Morning. We've been asked to quote 20,000 drive wheels a year for a firm that builds drive units for one of the big makers of automated guided vehicles. That maker reopens prices every year, so our customer wants about €45 a wheel now and 3% off each year after. They need a 5-inch wheel with a brushless servo motor in its hub, held at both ends of its axle. Two of them carry a 60 kg vehicle over factory floors, dusty and sometimes wet (IP54), in air up to 40 °C.

The rating is 24 V, 150 W: 3.2 N m all day, 6.4 N m in bursts, and 500 rpm unloaded. Nothing may slip or break at 9 N m. Their driver gives 8 A continuous and 16 A peak, does the braking, and reads three Hall signals 120° apart, the winding temperature, and a two-channel encoder of 1024 lines. The fork is fixed: 3 mm steel plates, 62 mm apart inside, with open slots 10 mm wide, 65 mm above the floor, and they stock M12 x 1.25 axle nuts. There's 60 mm beyond one plate for the cable. Fitters must be able to mount the wheel without threading the cable through anything, and hold it in one hand while they do the nuts, so keep it under 2.2 kg. People also push dead vehicles out of the way, so it has to roll without power.

We're a small-motor maker, and you know the line: nobody there has time to shim or adjust anything. There's money for one set of dies and moulds and for one new machine, if it earns its place.

**Design reasoning**

**What fits between two plates 62 mm apart**

Half of 60 kg is 294 N on each wheel. At a 65 mm radius, 3.2 N m pushes the vehicle with 49 N, and 500 rpm is 3.4 m/s. These are small loads. The hard part is getting the torque out of a hub this narrow while the axle stays fixed at both ends.

A small fast motor with a 5:1 planetary stage would need only 0.64 N m. But 0.05 N m of drag in that motor becomes 0.25 N m at the tyre when somebody pushes a dead vehicle, and the gears add backlash, grease and cost. I drive the tyre directly. With the rotor inside the stator, the air gap would lie near a 25 mm radius, and 3.2 N m over 25 mm of iron would need 33 kPa of magnetic shear. With the magnets outside, the gap radius is 41 mm and the same torque needs 12 kPa: 3.2 / (2π × 0.041² × 0.025). So the stator is bolted to the fork, and magnets, rim and tyre turn round it.

The hub is 50 mm over its covers, which leaves 6 mm to each plate. A 1 mm step of the shaft, a 3 mm plain washer and a 2 mm tab washer fill that.

**Iron, turns and 24 volts**

I use twenty poles round eighteen teeth, with one coil a tooth, so the coil ends are short. Ten poles would double the flux of each pole, and the 4 mm yoke would have to become 8 mm. That shrinks the stator's bore to 36 mm, and the encoder board that I want inside it reaches out to a 19 mm radius. The stack is fifty sheets of 0.5 mm M400-50A, 82 mm across. The teeth are 6.5 mm wide and carry an estimated 1.7 T.

The magnets are 2.5 mm thick over a 0.5 mm gap, and I estimate 0.98 T over a tooth, or 1.24 T in the fundamental. With 17 turns on each of a phase's six teeth, less half a turn on the first, the phase constant is about 2 × 102 × 0.945 × 1.24 × 0.025 × 0.041 = 0.245 V s/rad. That is 22 V between lines at 500 rpm, while 19 turns would give nearly 25 V and miss the speed. Torque at 6.5 A rms is 1.5 × 0.245 × 9.2 = 3.4 N m cold, and about 3.2 N m with warm magnets. The burst takes 13 A. Both are inside the driver's limits only if those are rms: as amplitudes they are 9.2 and 18 A, so the customer must say which is meant.

The 1.0 mm wire runs at 8.3 A/mm², which is high. Copper loss is 1.5 × 6.5² × 0.34 = 22 W at 20 °C. I estimate 110 to 127 °C in the winding in 40 °C air. A thermistor between two coils lets the driver cut back at 130 °C.

**Carrying the stator, and carrying the wheel**

Sheets reaching right down to the shaft would weigh about 0.24 kg inside the 44 mm bore and fill the space that I want for sensors and wires. A spoked carrier does the same job at under half that. Milled from bar it would eat into the price, so it is pressed and sintered with its windows and wire ways formed, and only seats, keyway and holes are machined. At 9 N m the key takes 9 / 0.0215 = 420 N, or about 34 MPa on the 0.5 mm of flat flank that each sheet's tongue has in the keyway.

For the rotor I compared a cast cup and lid with an open rim between two covers. The cup needs two casting dies. Two identical covers need one, so price decides it. They are die-cast A380, 2.5 mm thick over the coil ends, with shallow ribs and at least 3° of draft on the cast walls. Bearing seat, spigot and joint face are turned in one chucking, because they hold the 0.5 mm air gap. The rim is turned 6061. Rim and covers come to nearly 80 cm³; in steel they would add 0.4 kg and break the mass limit.

The back iron is a mild-steel tube 6 mm thick, which leaves 1.5 mm on each side of the M3 threads. Drive torque goes from magnets to back iron to rim to tyre and bypasses the cover screws. The rim is pressed on 0.08 mm tight, but aluminium outgrows steel by about 0.07 mm over 60 K at this diameter, so a knurl has to hold the torque when hot. The covers seat on the back iron alone, as the rim clears each flange by 0.3 mm.

Each cover holds a 6002 bearing. At 147 N apiece they are lightly loaded; the shaft sets their size. It is drilled 6.8 mm for a 6.4 mm cable, and 25 N m on the nut pulls with about 10 kN on the 48 mm² left at the thread root: about 208 MPa before torsion. Mild steel would be close to yield, so the shaft is 42CrMo4.

**An encoder with both shaft ends taken**

There is no free shaft end to read, so the encoder is a ring on the inner side of the far bearing. A magnetic ring would sit among the fields of coils and magnets. I take a reflective optical ring, with its track at a 13 mm radius, and a reader on a small board in the stator's hollow.

The reading gap is 0.9 mm. To hold it without shims, the far bearing's inner ring is bonded against its shaft shoulder, and a wave washer behind the near bearing takes up the rest. With turned faces placed within 0.05 mm and the carrier's hub face within 0.1 mm, I expect the gap to stay within 0.2 mm, though shaft shoulder, bearing seat, ring ledge and hub face would add up to 0.25 mm if all were at their limits. Moulded pegs set the reader on the track.

The Hall latches sit in notches in the last six sheets, 30° apart. That is 300 electrical degrees, and turning the middle one over makes the signals 120° apart.

**Water, wires and fitters**

The cable enters one shaft end and its cores leave through two lined windows: phases on one side, signals on the other. Nothing wired turns. Sealant fills the shaft's bore and the cover joints, and a nitrile lip keeps splashes off each bearing. It points outward, so warm air can escape.

Washers and nuts ship on the shaft in working order. The fitter backs off the nuts and slides the open slots in between tab washer and nut. The flats, 9.9 mm across, key in the slots, and each nut then has 9 mm of thread.

**Building it**

One progressive die makes all three kinds of sheet by switching punches, and interlocks them into a pack. The pack is pressed onto the carrier, insulated, wound, joined in star and varnished. Then come the shaft, circlip, sensors, boards and cable. The rotor is built on the far cover, with the magnets bonded in and the rim pressed on last, its tyre already vulcanised to it. It slides over the stator along a guide; wave washer and near cover follow before the bearing's compound sets. The cable's plugs go on last.

Changing the near bearing means taking the plugs off. The far bearing needs heat to release it, and a new one takes a new code ring. I accept both.

**Against the brief**

- Axle height: met unloaded, 65 mm, plus 0.15 mm until the crown's moulded bead wears off. How far the tyre sinks under 294 N must be worked out when its hardness is set.
- Nuts and mounting without threading the cable: met; 9.9 mm flats enter 10 mm slots.
- Fork width: open. 52 + 2 × 3 + 2 × 2 = 62 mm over the washers leaves no play, so we need the fork's tolerance, and the shaft's 52 mm span must shrink to suit.
- Cable room: met; a 32 mm bend needs about 45 of the 60 mm beyond the plate.
- 60 kg on two wheels: met for bearings (147 N against a static rating of 2.85 kN) and shaft (bending adds at most 22 MPa to the nut's 208); tyre wear to be tested.
- 3.2 N m all day at 40 °C: to be tested. This is the tightest point, because the 115 °C reader would sit in air near 105 °C at cut-back. The driver's 8 A must also be rms.
- 6.4 N m: 13 A rms by calculation, so met only if the driver's 16 A is rms too.
- 500 rpm: to be tested. The 22 of 24 V rests on an estimated flux; if it measures much higher, the coils need fewer turns.
- 150 W: to be tested. At 3.2 N m it means 448 rpm and about 23 of the 24 V.
- 9 N m: met by calculation in key, fork clamp (friction for over 20 N m), shaft (about 50 MPa of shear at the thread, 225 MPa combined with the nut's pull, against a yield of 750 when quenched and tempered) and tyre bond (0.02 MPa); the knurled joints under the carrier and the hot rim are to be tested.
- Encoder: to be tested. The ring has 1024 lines, but the reader's pins, gap, temperature rating and mode setting must be checked against its data sheet before release.
- Hall signals and winding temperature: met in the layout; the Hall order is to be tested.
- IP54 and rolling without power: to be tested.
- Mass: met, about 2.0 kg against 2.2.
- No shimming: to be tested. Nothing is adjusted in assembly, but the reader must accept a gap that can be 0.25 mm out, plus what board, base and bearing add.
- One set of tools and one new machine: not costed. The machine is a flyer winder, since our present winder can't reach this slot fill. No stator can be made until it is in.
- €45 and the yearly 3%: not costed. The shared cover, the sintered carrier and the single lamination die serve it.

design.py (build123d, millimetres) builds the pieces and their assembly, and ends with product, the parts list, where each made piece names the folder of its shop programs. Its other words: bodies: what moves as one, the first standing still; joins: how the copies of a body hold; joints: a tree, each at 0 in the pose drawn; order: each copy with the way it comes from, and how far; show: about six seconds of the product at work; stands: false if it is held, hung or bolted down; mounted: what a wall, door or bench holds; part_of: the larger machine; in_place: wound, tied or threaded where it sits; carries: the load of its use; yearly: how many are made in a year; spec: the ratings, loads, sizes and flows of such a product; drives: what moves each axis; harnesses: wires and cables with their ends, holds and runs, cut to length; tolerances: datums, sizes and fits that matter, by piece. Part 1 of 2:

FILE: design.py
"""5-inch BLDC servo hub wheel with a double shaft: 24 V, 150 W, 18 slots, 20 poles, 1024-line encoder."""

from math import asin, cos, degrees, radians, sin, tan

from build123d import *


# Every piece is built about the wheel's axis Z, with +Z toward the cable side.
EDGE = 0.3  # broken edge
LEAD_IN = 0.5  # chamfer on seats and journals
GLUE_LINE = 0.05
TURNED_PLACE, SINTERED_PLACE = 0.05, 0.1  # plus or minus, on faces that set a gap

# Tyre
TYRE_D = 130
TYRE_W = 38
CROWN_R = 25
SHOULDER_R = 7
WALL_RIB_ANGLE = 64  # round the shoulder, from the crown
WALL_RIB_R = 0.4
SEAM_ANGLES, SEAM_H = (-39, 0, 39), 0.15  # fine beads round the crown and both shoulders
GROOVE_W = 1.5
GROOVE_DEPTH = 1.5
TREAD_REPEATS = 10
TREAD_ANGLE = 22
MOULD_SEGMENT = 90
# The grooves of one repeat, as strokes through (mm from the crown line, degrees round the wheel)
TREAD = (
    [[(2.5, 0), (1.8, 9.5), (4.8, 17), (11.8, 24), (16.6, 30)], [(1.8, 7.5), (4.3, 9), (6.6, 11)], [(6.3, 18.9), (5.8, 25), (4.4, 30)]],
    [[(11, -1.5), (12.2, 7), (16.6, 13.5)], [(11.4, 3.6), (14, 5), (16.6, 7.2)]],
    [[(13.7, 17.5), (15.3, 19.2), (16.6, 21.5)]],
)

# Rim
RIM_W = 37
LIP_D = 108
LIP_W = 3.5
LIP_FLANK = 1.5
TYRE_SEAT_D = 105
RIM_BORE = 100
COVER_GAP = 0.3
RECESS_RELIEF = 0.3  # under each cover's flange, so that the covers seat on the back iron alone

# Back iron and magnets
IRON_BORE = 88
IRON_PRESS = 0.08
IRON_KNURL_W = 14
POLES = 20
MAGNET_T, MAGNET_L = 2.5, 27
MAGNET_ARC = 16.5
AIR_GAP = 0.5

# Covers
COVER_D = 102
HUB_W = 50
DOME_FOOT_D = 86
DOME_TOP_D = 75
DOME_BLEND = 1.5
FLANGE_T = 2.5
COVER_WALL, SEAT_WALL = 2.5, 2.3
CONE_WALL = 2.2  # measured along the radius
SPIGOT_L = 2.2
SPIGOT_BORE = 84.6
SPIGOT_PLAY = 0.04
BOSS_D = 37
SHAFT_HOLE_D = 21.5
SEAL_SEAT_D, SEAL_SEAT_DEPTH = 29.4, 1  # behind the bearing
RIB_T, RIB_H, RIB_BLEND = 2.4, 1.5, 0.6
CAST_DRAFT = 3
CAST_FILLET = 1
SCREW_CIRCLE = 94
SCREWS = 6
SCREW_ANGLE = 7
SCREW_D, SCREW_L, SCREW_PITCH, SCREW_HEAD_D, SCREW_KEY = 3, 10, 0.5, 6.72, 2  # ISO 10642 M3 x 10
SCREW_HOLE_D = 3.4
SCREW_TAP_DEPTH, SCREW_DRILL_DEPTH = 8.5, 10.5

# Bearings and seals
BEARING_BORE, BEARING_D, BEARING_W, INNER_RING_D = 15, 32, 9, 20.4  # 6002-2RS C3
OUTER_RING_BORE, BEARING_SEAL_SUNK = 28.2, 0.5
BEARING_PRESS = 0.02  # N7, as the outer rings turn under the load
WAVE_D, WAVE_BORE, WAVE_T, WAVES = 20, 15.4, 0.25, 3
WAVE_GAP, WAVE_PRELOAD = 0.55, 0.4
SEAL_GRIP, SEAL_PRESS, SEAL_PINCH = 0.6, 0.3, 0.2  # its lip under the shaft's diameter; its rim over the seat's diameter and depth
SEAL_RIM_BORE, SEAL_H, SEAL_LIP_T, SEAL_CLEAR = 23, 2.4, 0.6, 0.5

# Shaft, washers and nuts. They are shipped in their working order, so that nothing has to come off the cable: the nuts are backed off, and
# each 3 mm plate of the vehicle's fork slides with its open slot between tab washer and nut, keys on the flats and takes the tab in that slot.
# A nut then stands on 9 mm of thread, and 25 N m clamps with 10 kN: 80 MPa of shear in the thread, 230 MPa between shoulder and hardened
# washer, 80 MPa on the plate, and friction for over 20 N m.
FORK_SLOT = 10
SHAFT_L = 86
SHOULDER_SPAN = 52
THREAD_D, THREAD_PITCH = 12, 1.25  # ISO 261 M12 x 1.25
THREAD_L = 12  # it runs out without a relief: the fork sits on the full diameter, the washers on the plain shank
THREAD_CHAMFER = 0.9
FLATS = FORK_SLOT - 0.1
JOURNAL_D = {1: BEARING_BORE - 0.01, -1: BEARING_BORE - 0.02}  # g6 under the sprung ring, f6 under the bonded one on the far side
COLLAR_D = 20
SEAT_D, SEAT_PRESS = 18, 0.03  # knurled
CABLE_BORE, DRILL_POINT = 6.8, 140
GUARD_SEAT_D, GUARD_SEAT_L = 7.4, 4
WINDOW_W, WINDOW_L, WINDOW_Z = 6.4, 8.6, 7.6
GROMMET_WALL, GROMMET_FLANGE = 0.7, 0.6
CLIP_GROOVE_D, CLIP_GROOVE_W, CLIP_T = 17, 1.3, 1.2  # DIN 471 for an 18 mm shaft
CLIP_PLAY = 0.15  # takes the scatter of the sintered hub's length
WASHER_D, WASHER_T, WASHER_PLAY = 20, 3, 0.2
TAB_WASHER_T = 2
TAB_W = FORK_SLOT - 0.2
TAB_START, TAB_R, TAB_ANGLE, TAB_LEG = 10.5, 1, 60, 2.2  # the leg must be longer than the sheet is thick
NUT_AF, NUT_H, NUT_FLANGE_D, NUT_FLANGE_T = 17, 11, 22, 1.5
SERRATIONS, SERRATION_DEPTH = 20, 0.3

# Stator stack and its insulation
SLOTS = 18
LAMINATIONS, NOTCHED, LAMINATION_T = 50, 6, 0.5
STACK_BORE = 44
INTERLOCKS, INTERLOCK_R, INTERLOCK_D, INTERLOCK_H = 6, 24.5, 2, 0.25  # half-sheared pegs in the yoke, each under a tooth, pressed into the sheet below
INTERLOCK_PRESS = 0.02
TOOTH_W = 6.5
SLOT_FLOOR, SLOT_ROOF, SLOT_MOUTH, SLOT_R = 26, 38.8, 2.6, 0.5
MOUTH_RUN_OUT = 0.5  # of the slot's punch, past the rim
KEY_W, KEY_H, KEY_PLAY = 4, 1, 0.1
INSULATOR_T, INSULATOR_D, INSULATOR_BORE = 1, 77, 46.5
LINER_T, LINER_OVERHANG = 0.25, 0.5
CUFF_ROOM = 0.15  # round the end insulators' slots: the wire presses the liners' ends in over the steel's edge
WEDGE_T, WEDGE_W = 0.35, 6.4

# Winding: one unbroken wire a phase, 17 turns a tooth (16.5 on the first), in star; 0.044 V/rpm peak and 0.34 ohm between lines
COPPER_D, WIRE_D = 1, 1.04  # bare, and over the enamel
WIRE_PITCH, WIRE_BEND = 1.06, 1.2
LAYER_TURNS = (11, 6)
LAYER_STEP = 0.9  # in the slots, where the second layer lies in the grooves of the first
COIL_RISE = 3.5  # of the first layer, over the stack's ends
CLIMB_LEVELS = (0.8, 1, 1.5)  # in layers above the first: the half turn that climbs to the second layer, and the next two
FIRST_TURN = 26.5  # from the axis
PHASE_COILS = ((0, 1), (1, -1), (2, 1), (9, 1), (10, -1), (11, 1))  # each coil's tooth and sense, in the order of winding
PHASE_TEETH = (11, 14, 17)  # where the phases start
LEADS = ("W", "V", "U")  # their names: Hall U, V and W are then in step with the line voltages U-V, V-W and W-U
CROSSOVER_R = 23.9
LINK_LEVEL, CROSSOVER_LEVEL, STAR_LEVEL = 1.2, 2.3, 2.5  # in layers above the first
CROSSOVER_FALL = 0.45  # in layers a tooth, so that the three phases lie over one another
LAP_L = 5  # soldered to the star link
STAR_SLEEVE_W, STAR_SLEEVE_WALL, STAR_SLEEVE_ARC = 2.6, 0.3, 54  # a 2 mm sleeve, lying flat
TAIL_TIP_R, TAIL_KNEE_R, TAIL_Z, TAIL_TOP = 15.5, 20.5, 9, 14.2

# Carrier
CARRIER_PRESS, STACK_BORE_BAND = 0.05, 0.037  # tight over the punched bore's whole band, which lies to both sides of its size
STACK_LEAD_IN = 1
STACK_COLLAR_D, STACK_COLLAR_T = 46, 1.5
CARRIER_WALL = 2.5
CARRIER_HUB_D = 25
HUB_Z = (-8, 2.5)
SPOKES, SPOKE_T, SPOKE_Z, SPOKE_BLEND = 6, 5, -5.5, 1.5
WIRE_WAY_R, WIRE_WAY_W, WIRE_WAY_DEPTH, WIRE_WAY_DRAFT = 20.6, 14, 5, 8
POST_D = 5.2

# Hall sensors, thermistor and their board
HALL_ANGLES = (60, 90, 120)  # the middle one is turned over
HALL_W, HALL_H, HALL_T, HALL_PITCH, HALL_LEG = 4, 3, 1.5, 1.27, 0.38  # flat TO-92
HALL_FLOOR = 39.3
HALL_LEG_R, HALL_KNEE = 38.4, 3.4  # the legs are cranked inward to the board, from so far above the stack
NTC_ANGLE, NTC_R, NTC_D, NTC_L, NTC_PITCH, NTC_LEG = 70, 35.8, 1.6, 5, 1.5, 0.3
NTC_KNEE = 3  # its legs are spread to the board's pitch, so far above the stack
HALL_BOARD_T = 0.8
HALL_BOARD_R = (21.2, 33, 39.5)  # inner edge, tongue, outer edge
HALL_BOARD_ARC = (52, 128, 160)  # start, end, end of the tongue
SHEET_T, SHEET_R, SHEET_MARGIN, SHEET_NOTCH = 0.5, (24, 37.8), 3, 3.2  # between coils and board; margin in degrees
PAD_R, PAD_PITCH, PAD_HOLE = 22.4, 1.5, 0.7
PAD_LEAD_L = 6.6  # free wire from the pads to the glue: too short to sag against the turning boss
BOARD_CORNER = 1
LEG_TIP = 0.5

# Encoder
ENCODER_ANGLE = 150
TRACK_R = 13  # 1024 lines at 318 an inch
CODE_D, CODE_BORE, CODE_T, CODE_GAP = 34.8, 19.4, 0.4, 0.6  # and its distance from the bearing
READER_H, READER_GAP = 1.05, 0.9  # the pieces between spoke and ring hold the gap within 0.2
ENCODER_BOARD_T, ENCODER_BOARD_R, ENCODER_BOARD_ARC = 1, (9.9, 19.1), 44
ENCODER_PAD_R = 17.9
POST_R, POST_ANGLE = 16.5, 30
BASE_R, BASE_ARC = (12.9, 14.7), 42
BASE_DRAFT = 1
PEG_R, PEG_HOLE_D, PEG_PLAY, PEG_H, PEG_HOLE_DEPTH = 13.75, 1.5, 0.08, 0.9, 1.5
POST_SCREW_D, POST_SCREW_L, POST_SCREW_PITCH, POST_HOLE_D = 2, 10, 0.4, 2.2
POST_SCREW_HEAD_D, POST_SCREW_HEAD_H = 4, 0.8  # a wafer head, to clear the turning boss

# Cable
CABLE_D = 6.4
CABLE_BEND_R, CABLE_BEND, CABLE_LEAN = 23, 105, 3  # as packed; on the vehicle the screened cable is given five diameters
CABLE_STRAIGHT = 60
GUARD_WIRE, GUARD_PITCH, GUARD_ARC = 0.4, 0.7, 58
SLEEVE_ARC, SLEEVE_STRAIGHT, SLEEVE_D = 48, 11, 7.8
BOOT_D, BOOT_L, BREAKOUT_L = 9.4, 24, 28
PLUG_W, PLUG_T, PLUG_L, PLUG_PITCH = 18.9, 6.9, 14, 3  # Micro-Fit 3.0, 2 x 6
BULLET_D, BULLET_L, BULLET_SPACING = 4, 20, 7
BARREL_D, BARREL_L, BARREL_BORE, BARREL_SLEEVE_D = 5, 12, 2, 6

# Signal cores in the order of the Hall board's pads: the plug's pin and the colour
SIGNALS = {"HALL_U": (9, "yellow"), "NTC1": (5, "brown"), "NTC2": (6, "white"), "HALL_V": (7, "green"), "+5V": (11, "red"),
           "GND": (12, "black"), "HALL_W": (8, "blue"), "ENC_A": (1, "purple"), "ENC_B": (3, "grey")}
LINK_NETS = {"+5V": "red", "GND": "black", "READ_A": "purple", "READ_B": "grey"}
PHASES = {"U": "yellow", "V": "green", "W": "blue"}

# Sizes that follow
TYRE_R = TYRE_D / 2
IRON_W = RIM_W - 2 * FLANGE_T
FLANGE_Z = IRON_W / 2
RECESS_Z = FLANGE_Z - RECESS_RELIEF  # floor of the rim's recess
CEILING_Z = HUB_W / 2 - COVER_WALL  # inside of the dome
FLOOR_Z = HUB_W / 2 - SEAT_WALL  # floor of the bearing seat
BOSS_Z = FLOOR_Z - BEARING_W - CODE_GAP - CODE_T  # mouth of the boss
NEAR_SHOULDER_Z = FLOOR_Z - BEARING_W - WAVE_GAP
FAR_SHOULDER_Z = BEARING_W - FLOOR_Z
CLIP_Z = HUB_Z[0] - CLIP_PLAY
BORE_END_Z = WINDOW_Z - WINDOW_L / 2 - LEAD_IN
BORE_TIP_Z = BORE_END_Z - CABLE_BORE / 2 / tan(radians(DRILL_POINT / 2))
STATOR_D = IRON_BORE - 2 * (MAGNET_T + AIR_GAP)
STACK_L = LAMINATIONS * LAMINATION_T
SLOT_PITCH = 360 / SLOTS
MOUTH_L = STATOR_D - 2 * (SLOT_ROOF - MOUTH_RUN_OUT)
COIL_SIDE = TOOTH_W / 2 + LINER_T + WIRE_PITCH / 2  # middle of the first layer, beside the tooth
COIL_END = STACK_L / 2 + COIL_RISE  # and over its ends
STAR_Z = -COIL_END - STAR_LEVEL * WIRE_PITCH
STAR_R = FIRST_TURN + (LAYER_TURNS[0] - LAYER_TURNS[1]) * WIRE_PITCH - WIRE_D
LAP_ARC = round(degrees(LAP_L / STAR_R))
STAR_ARC = (PHASE_TEETH[-1] - PHASE_TEETH[0]) * SLOT_PITCH + 2 * LAP_ARC
HALL_R = HALL_FLOOR + GLUE_LINE + HALL_T / 2
SHEET_Z = COIL_END + WIRE_PITCH + WIRE_D / 2
HALL_BOARD_Z = SHEET_Z + SHEET_T
ENCODER_BOARD_Z = READER_H + READER_GAP + ENCODER_BOARD_T - BOSS_Z  # the board's back
BASE_H = SPOKE_Z - ENCODER_BOARD_Z
CROWN_ANGLE = degrees(asin((TYRE_W / 2 - SHOULDER_R) / (CROWN_R - SHOULDER_R)))


def polar(radius, angle, z=0):
    return Vector(radius * cos(radians(angle)), radius * sin(radians(angle)), z)


def section(points):
    """A half section from (radius, z) corners, to revolve."""
    with BuildSketch(Plane.XZ) as half:
        with BuildLine():
            Polyline(*points, close=True)
        make_face()
    return half.sketch


def both_sides(points):
    """Corners on the +Z side, followed by their mirror images."""
    return [*points, *((r, -z) for r, z in reversed(points))]


def sector(inner, outer, start, end):
    with BuildSketch() as ring:
        with BuildLine():
            a = CenterArc((0, 0), inner, start, end - start)
            b = CenterArc((0, 0), outer, start, end - start)
            Line(a @ 0, b @ 0)
            Line(a @ 1, b @ 1)
        make_face()
    return ring.sketch


def corners(sketch, points):
    return [sketch.vertices().sort_by_distance(Vector(p))[0] for p in points]


# ---------------------------------------------------------------- what turns


def crown_point(angle, depth=0):
    """(radius, z) on the tyre's outside, where its normal leans by angle."""
    centre = Vector(TYRE_R - CROWN_R, 0)
    if angle <= CROWN_ANGLE:
        return centre + polar(CROWN_R - depth, angle)
    return centre + polar(CROWN_R - SHOULDER_R, CROWN_ANGLE) + polar(SHOULDER_R - depth, angle)


def rim_seat():
    """The +Z half of the bed that the tyre sits in, from the lip inward."""
    return [(LIP_D / 2, RIM_W / 2 - LIP_W), (TYRE_SEAT_D / 2, RIM_W / 2 - LIP_W - LIP_FLANK)]


def tyre_section(depth):
    """The whole wheel's outline, depth under the tread."""
    with BuildSketch() as outline:
        with BuildLine():
            ThreePointArc(*(crown_point(a, depth) for a in (-CROWN_ANGLE, 0, CROWN_ANGLE)))
            shoulder = ThreePointArc(*(crown_point(a, depth) for a in (CROWN_ANGLE, WALL_RIB_ANGLE, 90)))
            side = Line(shoulder @ 1, (0, TYRE_W / 2 - depth))
            mirror([shoulder, side], Plane.XZ)
            Line(side @ 1, (0, depth - TYRE_W / 2))
        make_face()
    return outline.sketch


def tread_groove(strokes, side, head, facing, width):
    """What one mould segment forms of a branched groove, with its floor parallel to the crown. head: the angle at which the pattern starts.
    The walls lie along facing, the segment's pull"""
    plane = Plane(polar(TYRE_R + GROOVE_DEPTH, facing), z_dir=polar(1, facing))
    on_crown = lambda z, angle: polar(crown_point(degrees(asin(z / CROWN_R))).X, head - angle, side * z)
    with BuildPart() as groove:
        with BuildSketch(plane):
            for stroke in strokes:
                points = [tuple(plane.to_local_coords(on_crown(*p)))[:2] for p in stroke]
                with BuildLine(mode=Mode.PRIVATE) as way:
                    arc = ThreePointArc(*points[:3])
                    for point in points[3:]:
                        arc = TangentArc(arc @ 1, point, tangent=arc % 1)
                SlotArc(way.wire(), width)
        extrude(amount=-TYRE_R / 2)
        extrude(sector(LIP_D / 2, TYRE_D, facing - MOULD_SEGMENT / 2, facing + MOULD_SEGMENT / 2), TYRE_W, both=True, mode=Mode.INTERSECT)
        revolve(Plane.XZ.rotated((0, 0, facing + 180)) * tyre_section(GROOVE_DEPTH), Axis.Z, mode=Mode.SUBTRACT)
    return groove.part


def make_tyre(allowance=0):
    """Vulcanised onto the primed rim; 9 N m shears the bond with 0.015 MPa. allowance: how much fuller the tread is cut in the mould."""
    bed = [(LIP_D / 2, TYRE_W), *rim_seat()]
    heads = [TREAD_ANGLE + k * 180 / TREAD_REPEATS for k in range(2 * TREAD_REPEATS)]
    grooves = [tread_groove(strokes, (-1) ** k, head, segment * MOULD_SEGMENT, GROOVE_W - 2 * allowance) for k, head in enumerate(heads) for strokes in TREAD
               for segment in {round((head - angle) / MOULD_SEGMENT) for stroke in strokes for _, angle in stroke}]
    rib = crown_point(WALL_RIB_ANGLE)
    with BuildPart() as tyre:
        with BuildSketch(Plane.XZ):
            add(tyre_section(-allowance))
            with Locations((rib.X, rib.Y), (rib.X, -rib.Y), *(crown_point(angle, WALL_RIB_R - SEAM_H) for angle in SEAM_ANGLES)):
                Circle(WALL_RIB_R)
        revolve(axis=Axis.Z)
        revolve(section(both_sides([(0, TYRE_W), *bed])), Axis.Z, mode=Mode.SUBTRACT)
        add(grooves, mode=Mode.SUBTRACT)
    return tyre.part


def rim_inside():
    """The +Z half of the rim's inside, from its face inward."""
    recess, bore, face = COVER_D / 2 + COVER_GAP, RIM_BORE / 2, RIM_W / 2
    return [(recess + EDGE, face), (recess, face - EDGE), (recess, RECESS_Z), (bore + EDGE, RECESS_Z), (bore, RECESS_Z - EDGE)]


def rim_outside():
    return [(LIP_D / 2 - LEAD_IN, RIM_W / 2), (LIP_D / 2, RIM_W / 2 - LEAD_IN), *rim_seat()]


def make_rim():
    with BuildPart() as rim:
        revolve(section(both_sides(rim_inside()[::-1] + rim_outside())), Axis.Z)
    return rim.part


def make_back_iron():
    """Carries the magnets' flux, centres both covers and takes their screws; knurled where the rim grips."""
    with BuildPart() as iron:
        with BuildSketch():
            Circle((RIM_BORE + IRON_PRESS) / 2)
            Circle(IRON_BORE / 2, mode=Mode.SUBTRACT)
        extrude(amount=IRON_W / 2, both=True)
        chamfer(iron.edges().filter_by(GeomType.CIRCLE), LEAD_IN)
        for face in (Plane.XY, Plane.XY.rotated((180, 0, 0))):
            with Locations(face.offset(FLANGE_Z)), PolarLocations(SCREW_CIRCLE / 2, SCREWS):
                Hole(SCREW_D / 2, SCREW_TAP_DEPTH)
                Hole((SCREW_D - SCREW_PITCH) / 2, SCREW_DRILL_DEPTH)
    return iron.part


def make_magnet():
    with BuildPart() as magnet:
        extrude(sector(IRON_BORE / 2 - MAGNET_T, (IRON_BORE - GLUE_LINE) / 2, -MAGNET_ARC / 2, MAGNET_ARC / 2), MAGNET_L / 2, both=True)
    return magnet.part


def cover_cast_faces():
    """Corners of the faces that stay as cast: the dome outside, and the room from boss to spigot."""
    slope = (DOME_FOOT_D - DOME_TOP_D) / (HUB_W - RIM_W)
    draft = tan(radians(CAST_DRAFT))
    top = DOME_TOP_D / 2 - CONE_WALL + slope * COVER_WALL
    knee_z = CEILING_Z - (SPIGOT_BORE / 2 - top) / slope
    tip_z = FLANGE_Z - SPIGOT_L
    dome = [(DOME_FOOT_D / 2, RIM_W / 2), (DOME_TOP_D / 2, HUB_W / 2)]
    room = [(BOSS_D / 2, BOSS_Z), (BOSS_D / 2 + draft * (CEILING_Z - BOSS_Z), CEILING_Z), (top, CEILING_Z),
            (SPIGOT_BORE / 2, knee_z), (SPIGOT_BORE / 2 + draft * (knee_z - tip_z), tip_z)]
    return dome, room


def cover_bore():
    """From the boss's mouth outward: code ring recess, bearing seat, seal seat, shaft hole."""
    recess, seat, hole = CODE_D / 2 + GLUE_LINE, (BEARING_D - BEARING_PRESS) / 2, SHAFT_HOLE_D / 2
    ledge, back = BOSS_Z + CODE_T, FLOOR_Z + SEAL_SEAT_DEPTH
    return [(recess, BOSS_Z), (recess, ledge), (seat + EDGE, ledge), (seat, ledge + EDGE), (seat, FLOOR_Z),
            (SEAL_SEAT_D / 2, FLOOR_Z), (SEAL_SEAT_D / 2, back), (hole + EDGE, back), (hole, back + EDGE), (hole, HUB_W / 2)]


def cover_edge():
    """From the spigot's tip outward: spigot, joint face, flange edge."""
    spigot, tip_z = (IRON_BORE - SPIGOT_PLAY) / 2, FLANGE_Z - SPIGOT_L
    return [(spigot - EDGE, tip_z), (spigot, tip_z + EDGE), (spigot, FLANGE_Z), (COVER_D / 2, FLANGE_Z),
            (COVER_D / 2 - FLANGE_T * tan(radians(CAST_DRAFT)), RIM_W / 2)]


def cover_body(bore, edge, rounded=()):
    """The ribbed dome between a bore and an edge; rounded: those of their corners that are filleted."""
    dome, room = cover_cast_faces()
    rib_start, rib_end = BOSS_D / 2 - CAST_FILLET, DOME_TOP_D / 2 + RIB_H
    with BuildPart() as rib:
        with BuildSketch(Plane((rib_start, 0, CEILING_Z + RIB_BLEND / 10), (0, 1, 0), (1, 0, 0))) as across:
            Rectangle(2 * RIB_T, EDGE, align=(Align.CENTER, Align.MIN))
            Trapezoid(RIB_T, RIB_H, 90 - 2 * CAST_DRAFT, rotation=180, align=(Align.CENTER, Align.MIN))
            fillet(corners(across, [(side * RIB_T / 2, -drop) for side in (-1, 1) for drop in (0, RIB_H)]), RIB_BLEND)
        extrude(amount=rib_end - rib_start)
    with BuildPart() as body:
        with BuildSketch(Plane.XZ) as half:
            with BuildLine():
                Polyline(*dome, *bore[::-1], *room, *edge, close=True)
            make_face()
            fillet(corners(half, dome), DOME_BLEND)
            fillet(corners(half, [*room[1:4], *rounded]), CAST_FILLET)
        revolve(axis=Axis.Z)
        with PolarLocations(0, SCREWS, 180 / SCREWS):
            add(rib.part)
    return body.part


def make_cover():
    with BuildPart() as cover:
        add(cover_body(cover_bore(), cover_edge()))
        with Locations((0, 0, RIM_W / 2)), PolarLocations(SCREW_CIRCLE / 2, SCREWS):
            CounterSinkHole(SCREW_HOLE_D / 2, SCREW_HEAD_D / 2, counter_sink_angle=90)
    return cover.part


def make_cover_screw():
    head_h = (SCREW_HEAD_D - SCREW_D) / 2
    with BuildPart() as screw:
        revolve(section([(0, 0), (SCREW_HEAD_D / 2, 0), (SCREW_D / 2, -head_h), (SCREW_D / 2, EDGE - SCREW_L), (SCREW_D / 2 - EDGE, -SCREW_L), (0, -SCREW_L)]), Axis.Z)
        with BuildSketch():
            RegularPolygon(SCREW_KEY / 2, 6, major_radius=False)
        extrude(amount=-head_h, mode=Mode.SUBTRACT)
    return screw.part


def flat_ring(outside, bore, thickness):
    with BuildPart() as ring:
        with BuildSketch():
            Circle(outside / 2)
            Circle(bore / 2, mode=Mode.SUBTRACT)
        extrude(amount=thickness)
    return ring.part


def make_bearing_inner():
    with BuildPart() as ring:
        add(flat_ring(INNER_RING_D, BEARING_BORE, BEARING_W))
        chamfer(ring.edges().filter_by(GeomType.CIRCLE).group_by(SortBy.RADIUS)[0], EDGE)
    return ring.part


def make_bearing_outer():
    """The outer ring with balls and seals"""
    with BuildPart() as ring:
        add(flat_ring(BEARING_D, INNER_RING_D + 2 * EDGE, BEARING_W))
        chamfer(ring.edges().filter_by(GeomType.CIRCLE).group_by(SortBy.RADIUS)[-1], EDGE)
        with Locations((0, 0, 0), (0, 0, BEARING_W)):
            Cylinder(OUTER_RING_BORE / 2, 2 * BEARING_SEAL_SUNK, mode=Mode.SUBTRACT)
    return ring.part


def make_wave_washer():
    """Drawn WAVE_PRELOAD higher than the gap that it presses in."""
    rise, steps = WAVE_GAP + WAVE_PRELOAD - WAVE_T, 6
    with BuildPart() as wave:
        for k in range(2 * steps + 1):
            angle = k * 180 / WAVES / steps
            z = WAVE_T / 2 + rise * (1 - cos(radians(WAVES * angle))) / 2
            with BuildSketch(Plane(polar((WAVE_D + WAVE_BORE) / 4, angle, z), polar(1, angle), polar(1, angle + 90))):
                Rectangle((WAVE_D - WAVE_BORE) / 2, WAVE_T)
        loft()
    with BuildPart() as washer:
        with PolarLocations(0, WAVES):
            add(wave.part)
    return washer.part


def make_code_ring():
    """It reaches in past the bearing's seal lip, so that grease is flung out behind it."""
    return flat_ring(CODE_D, CODE_BORE, CODE_T)


# ---------------------------------------------------------------- the axle


def shaft_end(side):
    """One end's corners, from the tip to the bearing's shoulder."""
    tip, shoulder = SHAFT_L / 2, SHOULDER_SPAN / 2
    thread, journal = THREAD_D / 2, JOURNAL_D[side] / 2
    stop, body = (NEAR_SHOULDER_Z, COLLAR_D / 2) if side > 0 else (-FAR_SHOULDER_Z, (SEAT_D + SEAT_PRESS) / 2)
    points = [(thread - THREAD_CHAMFER, tip), (thread, tip - THREAD_CHAMFER), (thread, shoulder), (journal - EDGE, shoulder), (journal, shoulder - LEAD_IN),
              (journal, stop), (body - EDGE, stop), (body, stop - LEAD_IN)]
    return [(r, side * z) for r, z in points]


def make_shaft():
    seat, groove = (SEAT_D + SEAT_PRESS) / 2, CLIP_GROOVE_D / 2
    middle = [(COLLAR_D / 2, HUB_Z[1]), (seat, HUB_Z[1]), (seat, CLIP_Z), (groove, CLIP_Z),
              (groove, CLIP_Z - CLIP_GROOVE_W), (seat, CLIP_Z - CLIP_GROOVE_W)]
    with BuildPart() as shaft:
        revolve(section([(0, SHAFT_L / 2), *shaft_end(1), *middle, *shaft_end(-1)[::-1], (0, -SHAFT_L / 2)]), Axis.Z)
        for side in (1, -1):
            with BuildSketch(Plane.XY.offset(side * SHOULDER_SPAN / 2)):
                with GridLocations(FLATS + THREAD_D, 0, 2, 1):
                    Rectangle(THREAD_D, THREAD_D)
            extrude(amount=side * SHAFT_L, mode=Mode.SUBTRACT)
        with Locations((0, 0, SHAFT_L / 2)):
            CounterBoreHole(CABLE_BORE / 2, GUARD_SEAT_D / 2, GUARD_SEAT_L, SHAFT_L / 2 - BORE_END_Z)
        revolve(section([(0, BORE_END_Z), (CABLE_BORE / 2, BORE_END_Z), (0, BORE_TIP_Z)]), Axis.Z, mode=Mode.SUBTRACT)
        with BuildSketch(Plane.XZ):
            with Locations((0, WINDOW_Z)):
                SlotOverall(WINDOW_L, WINDOW_W, rotation=90)
        extrude(amount=COLLAR_D, both=True, mode=Mode.SUBTRACT)
    return shaft.part


def make_circlip():
    back, lug_r, lug_hole, gap = 2.4, 1.95, 2, 1.6  # DIN 471, 18 x 1.2
    bore = CLIP_GROOVE_D / 2
    with BuildPart() as clip:
        with BuildSketch():
            with Locations((back / 4, 0)):
                Circle(bore + back * 3 / 4)
            with Locations((-bore - lug_r, 0)), GridLocations(0, gap + 2 * lug_r - EDGE, 1, 2):
                Circle(lug_r)
                Circle(lug_hole / 2, mode=Mode.SUBTRACT)
            Circle(bore, mode=Mode.SUBTRACT)
            Rectangle(SEAT_D, gap, align=(Align.MAX, Align.CENTER), mode=Mode.SUBTRACT)
        extrude(amount=CLIP_T)
    return clip.part


def make_seal_washer():
    """Its rim is pinched between cover and bearing. Its greased lip runs on the ground journal and points outward, so that it lets warm air out."""
    rim, rim_t, lip = (SEAL_SEAT_D + SEAL_PRESS) / 2, SEAL_SEAT_DEPTH + SEAL_PINCH, (BEARING_BORE - SEAL_GRIP) / 2
    with BuildPart() as washer:
        revolve(section([(SEAL_RIM_BORE / 2, 0), (rim, 0), (rim, rim_t - EDGE), (rim - EDGE, rim_t), (SHAFT_HOLE_D / 2, rim_t), (lip + SEAL_LIP_T, SEAL_H),
                         (lip, SEAL_H), (lip, SEAL_H - SEAL_LIP_T), (INNER_RING_D / 2, SEAL_PINCH + SEAL_CLEAR)]), Axis.Z)
    return washer.part


def make_grommet():
    """Lines a window of the shaft, from the bore to the collar's outside."""
    with BuildPart() as grommet:
        with BuildSketch():
            SlotOverall(WINDOW_L - GLUE_LINE, WINDOW_W - GLUE_LINE, rotation=90)
        extrude(amount=(CABLE_BORE - COLLAR_D) / 2)
        with BuildSketch():
            SlotOverall(WINDOW_L + 2 * GROMMET_FLANGE, WINDOW_W + 2 * GROMMET_FLANGE, rotation=90)
        extrude(amount=GROMMET_WALL)
        with BuildSketch():
            SlotOverall(WINDOW_L - 2 * GROMMET_WALL, WINDOW_W - 2 * GROMMET_WALL, rotation=90)
        extrude(amount=COLLAR_D, both=True, mode=Mode.SUBTRACT)
    return grommet.part


def make_plain_washer():
    return flat_ring(WASHER_D, THREAD_D + WASHER_PLAY, WASHER_T)


def make_tab_washer():
    """Keyed on the shaft's flats, either way up. It lies inside the fork's plate, and its tab points outward into the slot."""
    with BuildPart() as washer:
        with BuildSketch():
            Circle(WASHER_D / 2)
            Rectangle(TAB_W, TAB_START, align=(Align.CENTER, Align.MIN))
        extrude(amount=TAB_WASHER_T)
        with BuildSketch():
            Circle((THREAD_D + WASHER_PLAY) / 2)
            Rectangle(FORK_SLOT, WASHER_D, mode=Mode.INTERSECT)
        extrude(amount=TAB_WASHER_T, mode=Mode.SUBTRACT)
        root = washer.faces().sort_by(Axis.Y)[-1]
        bend = Axis((0, TAB_START, TAB_WASHER_T + TAB_R), (1, 0, 0))
        revolve(root, bend, TAB_ANGLE)
        extrude(root.rotate(bend, TAB_ANGLE), TAB_LEG)
    return washer.part


def make_flange_nut():
    flange, flat, bore = NUT_FLANGE_D / 2, NUT_AF / 2 - EDGE, THREAD_D / 2
    drop = (flange - flat) * tan(radians(30))
    with BuildPart() as nut:
        with BuildSketch():
            RegularPolygon(NUT_AF / 2, 6, major_radius=False, rotation=30)
        extrude(amount=NUT_H)
        revolve(section([(flat, NUT_H), (flange, NUT_H), (flange, NUT_H - drop)]), Axis.Z, mode=Mode.SUBTRACT)
        revolve(section([(0, 0), (flange - EDGE, 0), (flange, EDGE), (flange, NUT_FLANGE_T), (flat, NUT_FLANGE_T + drop), (0, NUT_FLANGE_T + drop)]), Axis.Z)
        with Locations((0, 0, NUT_H)):
            CounterSinkHole(bore, bore + LEAD_IN, counter_sink_angle=90)
        with BuildSketch(*(Plane.YZ.rotated((0, 0, k * 360 / SERRATIONS)) for k in range(SERRATIONS)), mode=Mode.PRIVATE) as ramps:
            Polygon((0, 0), (5 * SERRATION_DEPTH, 0), (0, SERRATION_DEPTH), align=None)
        for ramp in ramps.sketch.faces():
            extrude(ramp.translate(ramp.normal_at() * flat), flange, mode=Mode.SUBTRACT)
    return nut.part


# ---------------------------------------------------------------- the stator


def carrier_windows():
    """The six openings between hub, rim and spokes."""
    with BuildSketch() as windows:
        Circle(STACK_BORE / 2 - CARRIER_WALL)
        Circle(CARRIER_HUB_D / 2, mode=Mode.SUBTRACT)
        with PolarLocations(STACK_BORE / 4, SPOKES):
            Rectangle(STACK_BORE / 2, SPOKE_T, mode=Mode.SUBTRACT)
        fillet(windows.vertices(), SPOKE_BLEND)
    return windows.sketch


def carrier_body(outside, bore):
    """Hub, spokes, and a rim with the stack's collar and ways for the wires. outside and bore: the seats' corners, from -Z to +Z."""
    collar, rim, hub, end = STACK_COLLAR_D / 2, STACK_BORE / 2 - CARRIER_WALL, CARRIER_HUB_D / 2, STACK_L / 2
    with BuildPart() as body:
        revolve(section([(rim, -end - STACK_COLLAR_T), (collar, -end - STACK_COLLAR_T), (collar, -end), *outside, (rim, end), (rim, HUB_Z[1]),
                         *bore[::-1], (hub, HUB_Z[0]), (hub, SPOKE_Z), (rim, SPOKE_Z)]), Axis.Z)
        extrude(carrier_windows(), end, both=True, mode=Mode.SUBTRACT)
        with BuildSketch(Plane.XY.offset(end - WIRE_WAY_DEPTH)):
            with PolarLocations(rim, SPOKES, 180 / SPOKES):
                Rectangle(3 * CARRIER_WALL, WIRE_WAY_W)
        extrude(amount=WIRE_WAY_DEPTH, taper=-WIRE_WAY_DRAFT, mode=Mode.SUBTRACT)
    return body.part


def carrier_outside():
    seat = (STACK_BORE + CARRIER_PRESS) / 2
    return [(seat, -STACK_L / 2), (seat, STACK_L / 2 - STACK_LEAD_IN), (seat - EDGE, STACK_L / 2)]


def carrier_bore():
    bore = SEAT_D / 2
    return [(bore, HUB_Z[0]), (bore, HUB_Z[1] - LEAD_IN), (bore + LEAD_IN, HUB_Z[1])]


def make_carrier():
    with BuildPart() as carrier:
        add(carrier_body(carrier_outside(), carrier_bore()))
        with Locations((STACK_BORE / 2 - KEY_H, 0)):
            Box(KEY_W, KEY_W, 2 * STACK_L, align=(Align.MIN, Align.CENTER, Align.CENTER), mode=Mode.SUBTRACT)
        with Locations(*(polar(POST_R, ENCODER_ANGLE + a) for a in (-POST_ANGLE, POST_ANGLE))):
            Hole(POST_SCREW_D / 2)
        with Locations(*(Pos(polar(PEG_R, ENCODER_ANGLE + a, SPOKE_Z)) * Rot(X=180) for a in (-POST_ANGLE, POST_ANGLE))):
            Hole(PEG_HOLE_D / 2, PEG_HOLE_DEPTH)
    return carrier.part


def slot_half_width(radius):
    half = radians(SLOT_PITCH / 2)
    return radius * tan(half) - TOOTH_W / 2 / cos(half)


def slot_shape(roof, inset=0):
    """A slot along X between two parallel-sided teeth, from its floor to roof."""
    floor, narrow = SLOT_FLOOR + inset, inset / cos(radians(SLOT_PITCH / 2))
    with BuildSketch() as slot:
        Polygon(*both_sides([(roof, slot_half_width(roof) - narrow), (floor, slot_half_width(floor) - narrow)]), align=None)
        fillet(slot.vertices().group_by(Axis.X)[0], SLOT_R - inset)
        fillet(slot.vertices().group_by(Axis.X)[-1], SLOT_R / 2)
    return slot.sketch


def make_end_lamination():
    """The first sheet of a pack: pierced where the others are half-sheared, which parts it from the pack before."""
    with BuildPart() as lamination:
        with BuildSketch():
            Circle(STATOR_D / 2)
            Circle(STACK_BORE / 2, mode=Mode.SUBTRACT)
            with Locations((STACK_BORE / 2, 0)):
                RectangleRounded(2 * (KEY_H - KEY_PLAY), KEY_W - KEY_PLAY, EDGE)
            with PolarLocations(0, SLOTS, SLOT_PITCH / 2):
                add(slot_shape(SLOT_ROOF), mode=Mode.SUBTRACT)
            with PolarLocations(SLOT_ROOF, SLOTS, SLOT_PITCH / 2):
                Rectangle(MOUTH_L, SLOT_MOUTH, mode=Mode.SUBTRACT)
            with PolarLocations(INTERLOCK_R, INTERLOCKS):
                Circle(INTERLOCK_D / 2, mode=Mode.SUBTRACT)
        extrude(amount=LAMINATION_T)
    return lamination.part


def make_lamination():
    with BuildPart() as lamination:
        add(make_end_lamination())
        with BuildSketch(Plane.XY.offset(-INTERLOCK_H)), PolarLocations(INTERLOCK_R, INTERLOCKS):
            Circle((INTERLOCK_D + INTERLOCK_PRESS) / 2)
        extrude(amount=LAMINATION_T)
    return lamination.part


def hall_notches():
    with BuildSketch() as notches:
        with Locations(*(Rot(Z=angle) * Pos(HALL_FLOOR + HALL_T * 2 / 3, 0) for angle in HALL_ANGLES)):
            RectangleRounded(HALL_T * 4 / 3, HALL_W + EDGE, EDGE / 2)
    return notches.sketch


def make_notched_lamination():
    with BuildPart() as lamination:
        add(make_lamination())
        extrude(hall_notches(), LAMINATION_T, mode=Mode.SUBTRACT)
    return lamination.part


def make_end_insulator():
    with BuildPart() as insulator:
        with BuildSketch():
            Circle(INSULATOR_D / 2)
            Circle(INSULATOR_BORE / 2, mode=Mode.SUBTRACT)
            with PolarLocations(0, SLOTS, SLOT_PITCH / 2):
                add(slot_shape(STATOR_D / 2, -CUFF_ROOM), mode=Mode.SUBTRACT)
        extrude(amount=INSULATOR_T)
    return insulator.part


def make_slot_liner():
    with BuildPart() as liner:
        with BuildSketch():
            add(slot_shape(STATOR_D / 2))
            add(slot_shape(STATOR_D, LINER_T), mode=Mode.SUBTRACT)
            Rectangle(2 * (SLOT_ROOF - WEDGE_T * 0.7), STATOR_D, mode=Mode.INTERSECT)
        extrude(amount=STACK_L / 2 + LINER_OVERHANG, both=True)
    return liner.part


def make_slot_wedge():
    with BuildPart() as wedge:
        with BuildSketch():
            RectangleRounded(STACK_L, WEDGE_W, SLOT_R)
        extrude(amount=WEDGE_T)
    return wedge.part


def coil_turns(sense):
    """Two layers of turns round the tooth on X: the two ends of each half turn, at the height of its crown."""
    legs = [(FIRST_TURN + k * WIRE_PITCH / 2, 0) for k in range(2 * LAYER_TURNS[0])]
    legs += [(legs[-1][0] - k * WIRE_PITCH / 2, 1) for k in range(2 * LAYER_TURNS[1])]
    feet = [Vector(along, (-1) ** k * sense * (COIL_SIDE + layer * LAYER_STEP)) for k, (along, layer) in enumerate(legs)]
    levels = [0] * (2 * LAYER_TURNS[0] - 1) + [*CLIMB_LEVELS] + [1] * 2 * (LAYER_TURNS[1] - 1)
    crowns = [Vector(0, 0, (-1) ** k * (COIL_END + level * WIRE_PITCH)) for k, level in enumerate(levels)]
    return [(a + crown, b + crown) for a, b, crown in zip(feet, feet[1:], crowns)]


def phase_corners():
    """A phase from its tail through six coils to the star point, as (corner, bend radius); the links lie at the far end."""
    on_tooth = lambda tooth, *point: Vector(*point).rotate(Axis.Z, tooth * SLOT_PITCH)
    link = lambda tooth, x, y, level: (on_tooth(tooth, x, y, -COIL_END - level * WIRE_PITCH), WIRE_BEND)
    way = []
    for (tooth, sense), (next_tooth, _) in zip(PHASE_COILS, PHASE_COILS[1:] + PHASE_COILS[-1:]):
        turns = coil_turns(sense)
        (first, second), last = turns[0], turns[-1][1]
        if not way:  # the tail for the cable's core takes the place of the first half turn
            turns = turns[1:]
            way += [(Vector(x, second.Y, z), WIRE_BEND) for x, z in ((TAIL_TIP_R, TAIL_Z), (TAIL_KNEE_R, TAIL_Z), (TAIL_KNEE_R, TAIL_TOP), (second.X, TAIL_TOP))]
        elif sense > 0:  # along the yoke, behind the first turn
            way += [link(tooth, FIRST_TURN - WIRE_D, -TOOTH_W / 2, 0), link(tooth, first.X, first.Y, 0)]
        else:
            way += [link(tooth, first.X, first.Y, LINK_LEVEL)]
        way += [(on_tooth(tooth, corner), (b - a).length / 2) for a, b in turns for corner in (a, b)]
        teeth_on = next_tooth - tooth
        if teeth_on == 0:
            way += [link(tooth, last.X, y, STAR_LEVEL) for y in (last.Y, LAP_L / 2)]
        elif teeth_on == 1:
            way += [link(tooth, last.X, last.Y, LINK_LEVEL)]
        else:
            way += [link(tooth, last.X, last.Y, CROSSOVER_LEVEL)]
            way += [link(tooth + k, CROSSOVER_R, 0, CROSSOVER_LEVEL - k * CROSSOVER_FALL) for k in range(teeth_on)]
    return way


def phase_path():
    """The wire's middle line: straights and arcs in turn. Two corners with no straight between them make one half circle."""
    way = phase_corners()
    edges, here = [], way[0][0]
    for (before, _), (corner, radius), (after, _) in zip(way, way[1:], way[2:]):
        into, out = (corner - before).normalized(), (after - corner).normalized()
        setback = radius * tan(radians(into.get_angle(out) / 2))
        if (begin := corner - into * setback) == here:
            edges.pop()
        else:
            edges.append(Edge.make_line(here, begin))
        here = corner + out * setback
        edges.append(Edge.make_tangent_arc(edges[-1] @ 1, edges[-1] % 1, here))
    return [*edges, Edge.make_line(here, way[-1][0])]


def make_phase_winding():
    path = phase_path()
    with BuildPart() as wire:
        with BuildSketch(Plane(path[0] @ 0, z_dir=path[0] % 0)):
            Circle(WIRE_D / 2)
        sweep(path=Wire(path), clean=False)
    return wire.part


def make_star_link():
    """Enamelled wire, stripped only where the three phases' ends are soldered to it."""
    with BuildPart() as link:
        with BuildSketch(Plane.XZ), Locations((STAR_R, 0)):
            Circle(WIRE_D / 2)
        revolve(axis=Axis.Z, revolution_arc=STAR_ARC)
    return link.part


def make_star_sleeve():
    """Slid along the star link over each joint before the next is soldered; then all is laid down and varnished."""
    with BuildPart() as sleeve:
        with BuildSketch(Plane.XZ), Locations((STAR_R + (STAR_SLEEVE_W - WIRE_PITCH) / 2, 0)):
            SlotOverall(STAR_SLEEVE_W + 2 * STAR_SLEEVE_WALL, WIRE_PITCH + 2 * STAR_SLEEVE_WALL)
            SlotOverall(STAR_SLEEVE_W, WIRE_PITCH, mode=Mode.SUBTRACT)
        revolve(axis=Axis.Z, revolution_arc=STAR_SLEEVE_ARC)
    return sleeve.part


# ---------------------------------------------------------------- sensors and boards

LEG_TOP = HALL_BOARD_Z + HALL_BOARD_T + LEG_TIP - STACK_L / 2  # above the stack

def hall_sensor(side):
    """side: 1 with its bevelled face toward the magnets, -1 turned over."""
    crank = HALL_LEG_R - HALL_R
    way = [(0, 0), (0, HALL_KNEE), (crank, HALL_BOARD_Z - STACK_L / 2), (crank, LEG_TOP)]
    leg = section([(x - HALL_LEG / 2, z) for x, z in way] + [(x + HALL_LEG / 2, z) for x, z in reversed(way)])
    with BuildPart() as sensor:
        with BuildSketch() as case:
            Rectangle(HALL_T, HALL_W)
            chamfer(corners(case, both_sides([(side * HALL_T / 2, HALL_W / 2)])), LEAD_IN)
        extrude(amount=-HALL_H)
        for k in (-1, 0, 1):
            extrude(Pos(Y=k * HALL_PITCH) * leg, HALL_LEG / 2, both=True)
    return sensor.part


def make_hall_sensor():
    return hall_sensor(1)


def make_turned_hall_sensor():
    return hall_sensor(-1)


def make_thermistor():
    with BuildPart() as bead:
        with BuildSketch():
            Circle(NTC_D / 2)
        extrude(amount=-NTC_L)
        fillet(bead.edges().sort_by(Axis.Z)[0], NTC_D / 3)
        for side in (-1, 1):
            for pitch, z in ((NTC_D / 2, 0), (NTC_PITCH, NTC_KNEE), (NTC_PITCH, LEG_TOP)):
                with BuildSketch(Plane.XY.offset(z)), Locations((0, side * pitch / 2)):
                    Circle(NTC_LEG / 2)
            loft(ruled=True)
    return bead.part


def pad_row(radius, angle, count, pitch):
    """Holes in a straight row across a radius."""
    return [Vector(radius, (k - (count - 1) / 2) * pitch).rotate(Axis.Z, angle) for k in range(count)]


def pad_arc(angle, count):
    """Wire holes along the Hall board's inner edge."""
    return [polar(PAD_R, angle + (k - (count - 1) / 2) * degrees(PAD_PITCH / PAD_R)) for k in range(count)]


HALL_HOLES = [pad_row(HALL_LEG_R, angle, 3, HALL_PITCH) for angle in HALL_ANGLES]
NTC_HOLES = pad_row(NTC_R, NTC_ANGLE, 2, NTC_PITCH)
CABLE_HOLES = pad_arc(HALL_ANGLES[1], len(SIGNALS))
LINK_HOLES = pad_arc(ENCODER_ANGLE, len(LINK_NETS))[::-1]
ENCODER_HOLES = pad_row(ENCODER_PAD_R, 0, len(LINK_NETS), PAD_PITCH)
POSTS = [polar(POST_R, angle) for angle in (-POST_ANGLE, POST_ANGLE)]
PEGS = [polar(PEG_R, angle) for angle in (-POST_ANGLE, POST_ANGLE)]


def make_board_insulator():
    """Parts the Hall board's copper from the coil ends; the solder joints lie beyond its edges and in its notch."""
    start, _, end = HALL_BOARD_ARC
    with BuildPart() as sheet:
        with BuildSketch() as outline:
            add(sector(*SHEET_R, start - SHEET_MARGIN, end + SHEET_MARGIN))
            fillet(outline.vertices(), BOARD_CORNER)
            with Locations(polar(SHEET_R[1], NTC_ANGLE)):
                SlotCenterToCenter(2 * (SHEET_R[1] - NTC_R), SHEET_NOTCH, NTC_ANGLE, mode=Mode.SUBTRACT)
        extrude(amount=SHEET_T)
    return sheet.part


def make_hall_board():
    inner, tongue, outer = HALL_BOARD_R
    start, end, tongue_end = HALL_BOARD_ARC
    with BuildPart() as board:
        with BuildSketch() as outline:
            add(sector(inner, outer, start, tongue_end))
            add(sector(tongue, STATOR_D, end, 180), mode=Mode.SUBTRACT)
            fillet(outline.vertices(), BOARD_CORNER)
            with Locations(*sum(HALL_HOLES, []), *NTC_HOLES, *CABLE_HOLES, *LINK_HOLES):
                Circle(PAD_HOLE / 2, mode=Mode.SUBTRACT)
        extrude(amount=HALL_BOARD_T)
    return board.part


def make_encoder_board():
    with BuildPart() as board:
        with BuildSketch() as outline:
            add(sector(*ENCODER_BOARD_R, -ENCODER_BOARD_ARC, ENCODER_BOARD_ARC))
            fillet(outline.vertices(), BOARD_CORNER)
            with Locations(*POSTS):
                Circle(POST_HOLE_D / 2, mode=Mode.SUBTRACT)
            with Locations(*PEGS):
                Circle(PEG_HOLE_D / 2, mode=Mode.SUBTRACT)
            with Locations(*ENCODER_HOLES):
                Circle(PAD_HOLE / 2, mode=Mode.SUBTRACT)
        extrude(amount=ENCODER_BOARD_T)
    return board.part


def make_encoder_base():
    """Two pillars and a curved wall, which set the reader's gap; two pegs below and two above set the reader on the track."""
    lean = BASE_H * tan(radians(BASE_DRAFT))
    wall = section([(BASE_R[0], 0), (BASE_R[1], 0), (BASE_R[1] - lean, BASE_H), (BASE_R[0] + lean, BASE_H)])
    with BuildPart() as base:
        revolve(wall.rotate(Axis.Z, -90), Axis.Z, 180)
        with BuildSketch():
            Polygon((0, 0), polar(STACK_BORE, -BASE_ARC), polar(STACK_BORE, BASE_ARC), align=None)
        extrude(amount=BASE_H, taper=BASE_DRAFT, mode=Mode.INTERSECT)
        with Locations(*(post + Vector(0, 0, BASE_H / 2) for post in POSTS)):
            Cone(POST_D / 2, POST_D / 2 - lean, BASE_H)
            Cone(POST_HOLE_D / 2 + lean, POST_HOLE_D / 2, BASE_H, mode=Mode.SUBTRACT)
        peg = (PEG_HOLE_D - PEG_PLAY) / 2
        with Locations(*(place + Vector(0, 0, BASE_H / 2) for place in PEGS)):
            Cylinder(peg, BASE_H + 2 * PEG_H)
        levels = base.edges().group_by(Axis.Z)
        chamfer(levels[0] + levels[-1], EDGE)
    return base.part


def make_encoder_screw():
    head_d, head_h, recess = POST_SCREW_HEAD_D, POST_SCREW_HEAD_H, (1.8, 0.5)
    with BuildPart() as screw:
        Cylinder(head_d / 2, head_h, align=(Align.CENTER, Align.CENTER, Align.MIN))
        fillet(screw.edges().sort_by(Axis.Z)[-1], head_h / 2)
        Cylinder(POST_SCREW_D / 2, POST_SCREW_L, align=(Align.CENTER, Align.CENTER, Align.MAX))
        with BuildSketch(Plane.XY.offset(head_h)):
            Rectangle(*recess)
            Rectangle(*recess, rotation=90)
        extrude(amount=-head_h * 3 / 4, mode=Mode.SUBTRACT)
    return screw.part


# ---------------------------------------------------------------- the cable's fittings

CABLE_BEND_AXIS = Axis((0, CABLE_BEND_R, 0), (-1, 0, 0))


def on_cable(angle, straight=0):
    """A frame on the cable, Z along it: so far round its bend from the shaft's end, then straight on."""
    return Pos(0, CABLE_BEND_R, 0) * Rot(X=-angle) * Pos(0, -CABLE_BEND_R, straight)


def make_cable_guard():
    outside, bore = GUARD_SEAT_D / 2, GUARD_SEAT_D / 2 - GUARD_WIRE
    step = degrees(GUARD_PITCH / CABLE_BEND_R)
    with BuildPart() as guard:
        with BuildSketch():
            Circle(outside - GUARD_WIRE / 3)
            Circle(bore, mode=Mode.SUBTRACT)
        revolve(axis=CABLE_BEND_AXIS, revolution_arc=GUARD_ARC)
        with Locations((0, 0, -GUARD_SEAT_L)):
            add(flat_ring(GUARD_SEAT_D - GLUE_LINE, 2 * bore, GUARD_SEAT_L))
        with Locations(*(on_cable((k + 0.3) * step) for k in range(int(GUARD_ARC / step)))):
            add(flat_ring(GUARD_SEAT_D - GLUE_LINE, 2 * bore + GUARD_WIRE / 2, GUARD_WIRE))
    return guard.part


def make_shrink_sleeve():
    with BuildPart() as sleeve:
        with BuildSketch(Plane(on_cable(SLEEVE_ARC))) as ring:
            Circle(SLEEVE_D / 2)
            Circle(CABLE_D / 2, mode=Mode.SUBTRACT)
        revolve(axis=CABLE_BEND_AXIS, revolution_arc=CABLE_BEND - SLEEVE_ARC)
        extrude(ring.sketch.rotate(CABLE_BEND_AXIS, CABLE_BEND - SLEEVE_ARC), SLEEVE_STRAIGHT)
        with BuildSketch():
            Circle(GUARD_SEAT_D / 2)
        revolve(axis=CABLE_BEND_AXIS, revolution_arc=GUARD_ARC, mode=Mode.SUBTRACT)
    return sleeve.part


def make_breakout_boot():
    return flat_ring(BOOT_D, CABLE_D, BOOT_L)


def make_signal_plug():
    nose, pin, socket, latch = 6, 2.5, 1.2, (3.4, 1.4, 9)
    with BuildPart() as plug:
        with BuildSketch():
            RectangleRounded(PLUG_W, PLUG_T, LEAD_IN)
        extrude(amount=PLUG_L - nose)
        with BuildSketch(Plane.XY.offset(PLUG_L - nose)), GridLocations(PLUG_PITCH, PLUG_PITCH, 6, 2):
            Rectangle(pin, pin)
            Rectangle(socket, socket, mode=Mode.SUBTRACT)
        extrude(amount=nose)
        with Locations((0, (PLUG_T + latch[1]) / 2, PLUG_L - latch[2] / 2)):
            Box(*latch)
    return plug.part


def make_bullet():
    with BuildPart() as bullet:
        Cylinder(BULLET_D / 2, BULLET_L, align=(Align.CENTER, Align.CENTER, Align.MIN))
        fillet(bullet.edges().sort_by(Axis.Z)[-1], BULLET_D / 2 - EDGE)
        Cylinder(BARREL_D / 2, BARREL_L, align=(Align.CENTER, Align.CENTER, Align.MIN))
        Cylinder(BARREL_BORE / 2, BULLET_L, mode=Mode.SUBTRACT)
    return bullet.part


def make_bullet_sleeve():
    return flat_ring(BARREL_SLEEVE_D, BARREL_D, BARREL_L)


# ---------------------------------------------------------------- places

AXLE = Pos(0, 0, TYRE_R + SEAM_H) * Rot(X=90)  # the cable side faces -Y
WHEEL = AXLE * Rot(Z=SCREW_ANGLE)
OVER = Rot(X=180)
SIDES = (Location(), OVER)
SLOT_PLACES = [AXLE * Rot(Z=(k + 0.5) * SLOT_PITCH) for k in range(SLOTS)]
STACK_PLACES = [AXLE * Pos(Z=k * LAMINATION_T - STACK_L / 2) for k in range(LAMINATIONS)]
BEARING_PLACES = [AXLE * Pos(Z=z) for z in (FLOOR_Z - BEARING_W, -FLOOR_Z)]
SCREW_PLACES = [side * Pos(polar(SCREW_CIRCLE / 2, k * 360 / SCREWS, RIM_W / 2)) for side in SIDES for k in range(SCREWS)]
HALL_PLACES = [AXLE * Rot(Z=angle) * Pos(HALL_R, 0, STACK_L / 2) for angle in HALL_ANGLES]
PHASE_PLACES = [AXLE * Rot(Z=tooth * SLOT_PITCH) for tooth in PHASE_TEETH]
STAR_PLACES = [place * Rot(Z=PHASE_COILS[-1][0] * SLOT_PITCH - LAP_ARC / 2) * Pos(Z=STAR_Z) for place in PHASE_PLACES]
ENCODER = AXLE * Rot(Z=ENCODER_ANGLE) * Pos(Z=ENCODER_BOARD_Z) * OVER
CABLE_EXIT = AXLE * Pos(Z=SHAFT_L / 2) * Rot(Z=-CABLE_LEAN)
BREAKOUT = CABLE_EXIT * on_cable(CABLE_BEND, CABLE_STRAIGHT)
PLUG_PLACE = BREAKOUT * Pos(0, PLUG_T / 2 + 1, BREAKOUT_L)
BULLET_PLACES = [BREAKOUT * Pos(k * BULLET_SPACING, -BULLET_SPACING, BREAKOUT_L) for k in (-1, 0, 1)]

if __name__ == "__main__":
    cover, cover_screw, magnet = make_cover(), make_cover_screw(), make_magnet()
    inner_ring, outer_ring, seal = make_bearing_inner(), make_bearing_outer(), make_seal_washer()
    washer, tab_washer, nut = make_plain_washer(), make_tab_washer(), make_flange_nut()
    lamination, notched, insulator = make_lamination(), make_notched_lamination(), make_end_insulator()
    liner, wedge = make_slot_liner(), make_slot_wedge()
    phase_winding, star_sleeve = make_phase_winding(), make_star_sleeve()
    hall, encoder_screw, bullet = make_hall_sensor(), make_encoder_screw(), make_bullet()
    grommet, bullet_sleeve = make_grommet(), make_bullet_sleeve()
    assembly = Compound(children=[
        AXLE * make_shaft(),  # Shaft-1
        *[AXLE * Pos(Z=WINDOW_Z) * Rot(X=turn) * Pos(Z=COLLAR_D / 2) * grommet for turn in (90, -90)],  # Grommet
        AXLE * make_carrier(),  # Carrier-1
        AXLE * Rot(Z=ENCODER_ANGLE) * Pos(Z=CLIP_Z - CLIP_T) * make_circlip(),  # Circlip-1
        STACK_PLACES[0] * make_end_lamination(),  # End lamination-1
        *[place * lamination for place in STACK_PLACES[1:-NOTCHED]],  # Lamination
        *[place * notched for place in STACK_PLACES[-NOTCHED:]],  # Notched lamination
        *[AXLE * side * Pos(Z=STACK_L / 2) * insulator for side in SIDES],  # End insulator
        *[place * liner for place in SLOT_PLACES],  # Slot liner
        *[place * phase_winding for place in PHASE_PLACES],  # Phase winding
        STAR_PLACES[0] * make_star_link(),  # Star link-1
        *[place * star_sleeve for place in STAR_PLACES],  # Star sleeve
        *[place * Pos(X=SLOT_ROOF - WEDGE_T) * Rot(Y=90) * wedge for place in SLOT_PLACES],  # Slot wedge
        *[place * hall for place in HALL_PLACES[::2]],  # Hall sensor
        HALL_PLACES[1] * make_turned_hall_sensor(),  # Turned Hall sensor-1
        AXLE * Rot(Z=NTC_ANGLE) * Pos(NTC_R, 0, STACK_L / 2) * make_thermistor(),  # Thermistor-1
        AXLE * Pos(Z=SHEET_Z) * make_board_insulator(),  # Board insulator-1
        AXLE * Pos(Z=HALL_BOARD_Z) * make_hall_board(),  # Hall board-1
        ENCODER * Pos(Z=-BASE_H) * make_encoder_base(),  # Encoder base-1
        ENCODER * make_encoder_board(),  # Encoder board-1
        *[ENCODER * Pos(post) * Pos(Z=ENCODER_BOARD_T) * encoder_screw for post in POSTS],  # Encoder screw
        *[place * inner_ring for place in BEARING_PLACES],  # Bearing inner ring
        *[place * outer_ring for place in BEARING_PLACES],  # Bearing outer ring
        AXLE * Pos(Z=NEAR_SHOULDER_Z - WAVE_PRELOAD / 2) * make_wave_washer(),  # Wave washer-1
        WHEEL * OVER * Pos(Z=BOSS_Z) * make_code_ring(),  # Code ring-1
        WHEEL * make_back_iron(),  # Back iron-1
        *[WHEEL * Rot(Z=k * 360 / POLES) * magnet for k in range(0, POLES, 2)],  # North magnet
        *[WHEEL * Rot(Z=k * 360 / POLES) * magnet for k in range(1, POLES, 2)],  # South magnet
        WHEEL * make_rim(),  # Rim-1
        AXLE * make_tyre(),  # Tyre-1
        *[WHEEL * side * cover for side in SIDES],  # Cover
        *[WHEEL * place * cover_screw for place in SCREW_PLACES],  # Cover screw
        *[WHEEL * side * Pos(Z=FLOOR_Z - SEAL_PINCH) * seal for side in SIDES],  # Seal washer
        *[AXLE * side * Pos(Z=SHOULDER_SPAN / 2) * washer for side in SIDES],  # Plain washer
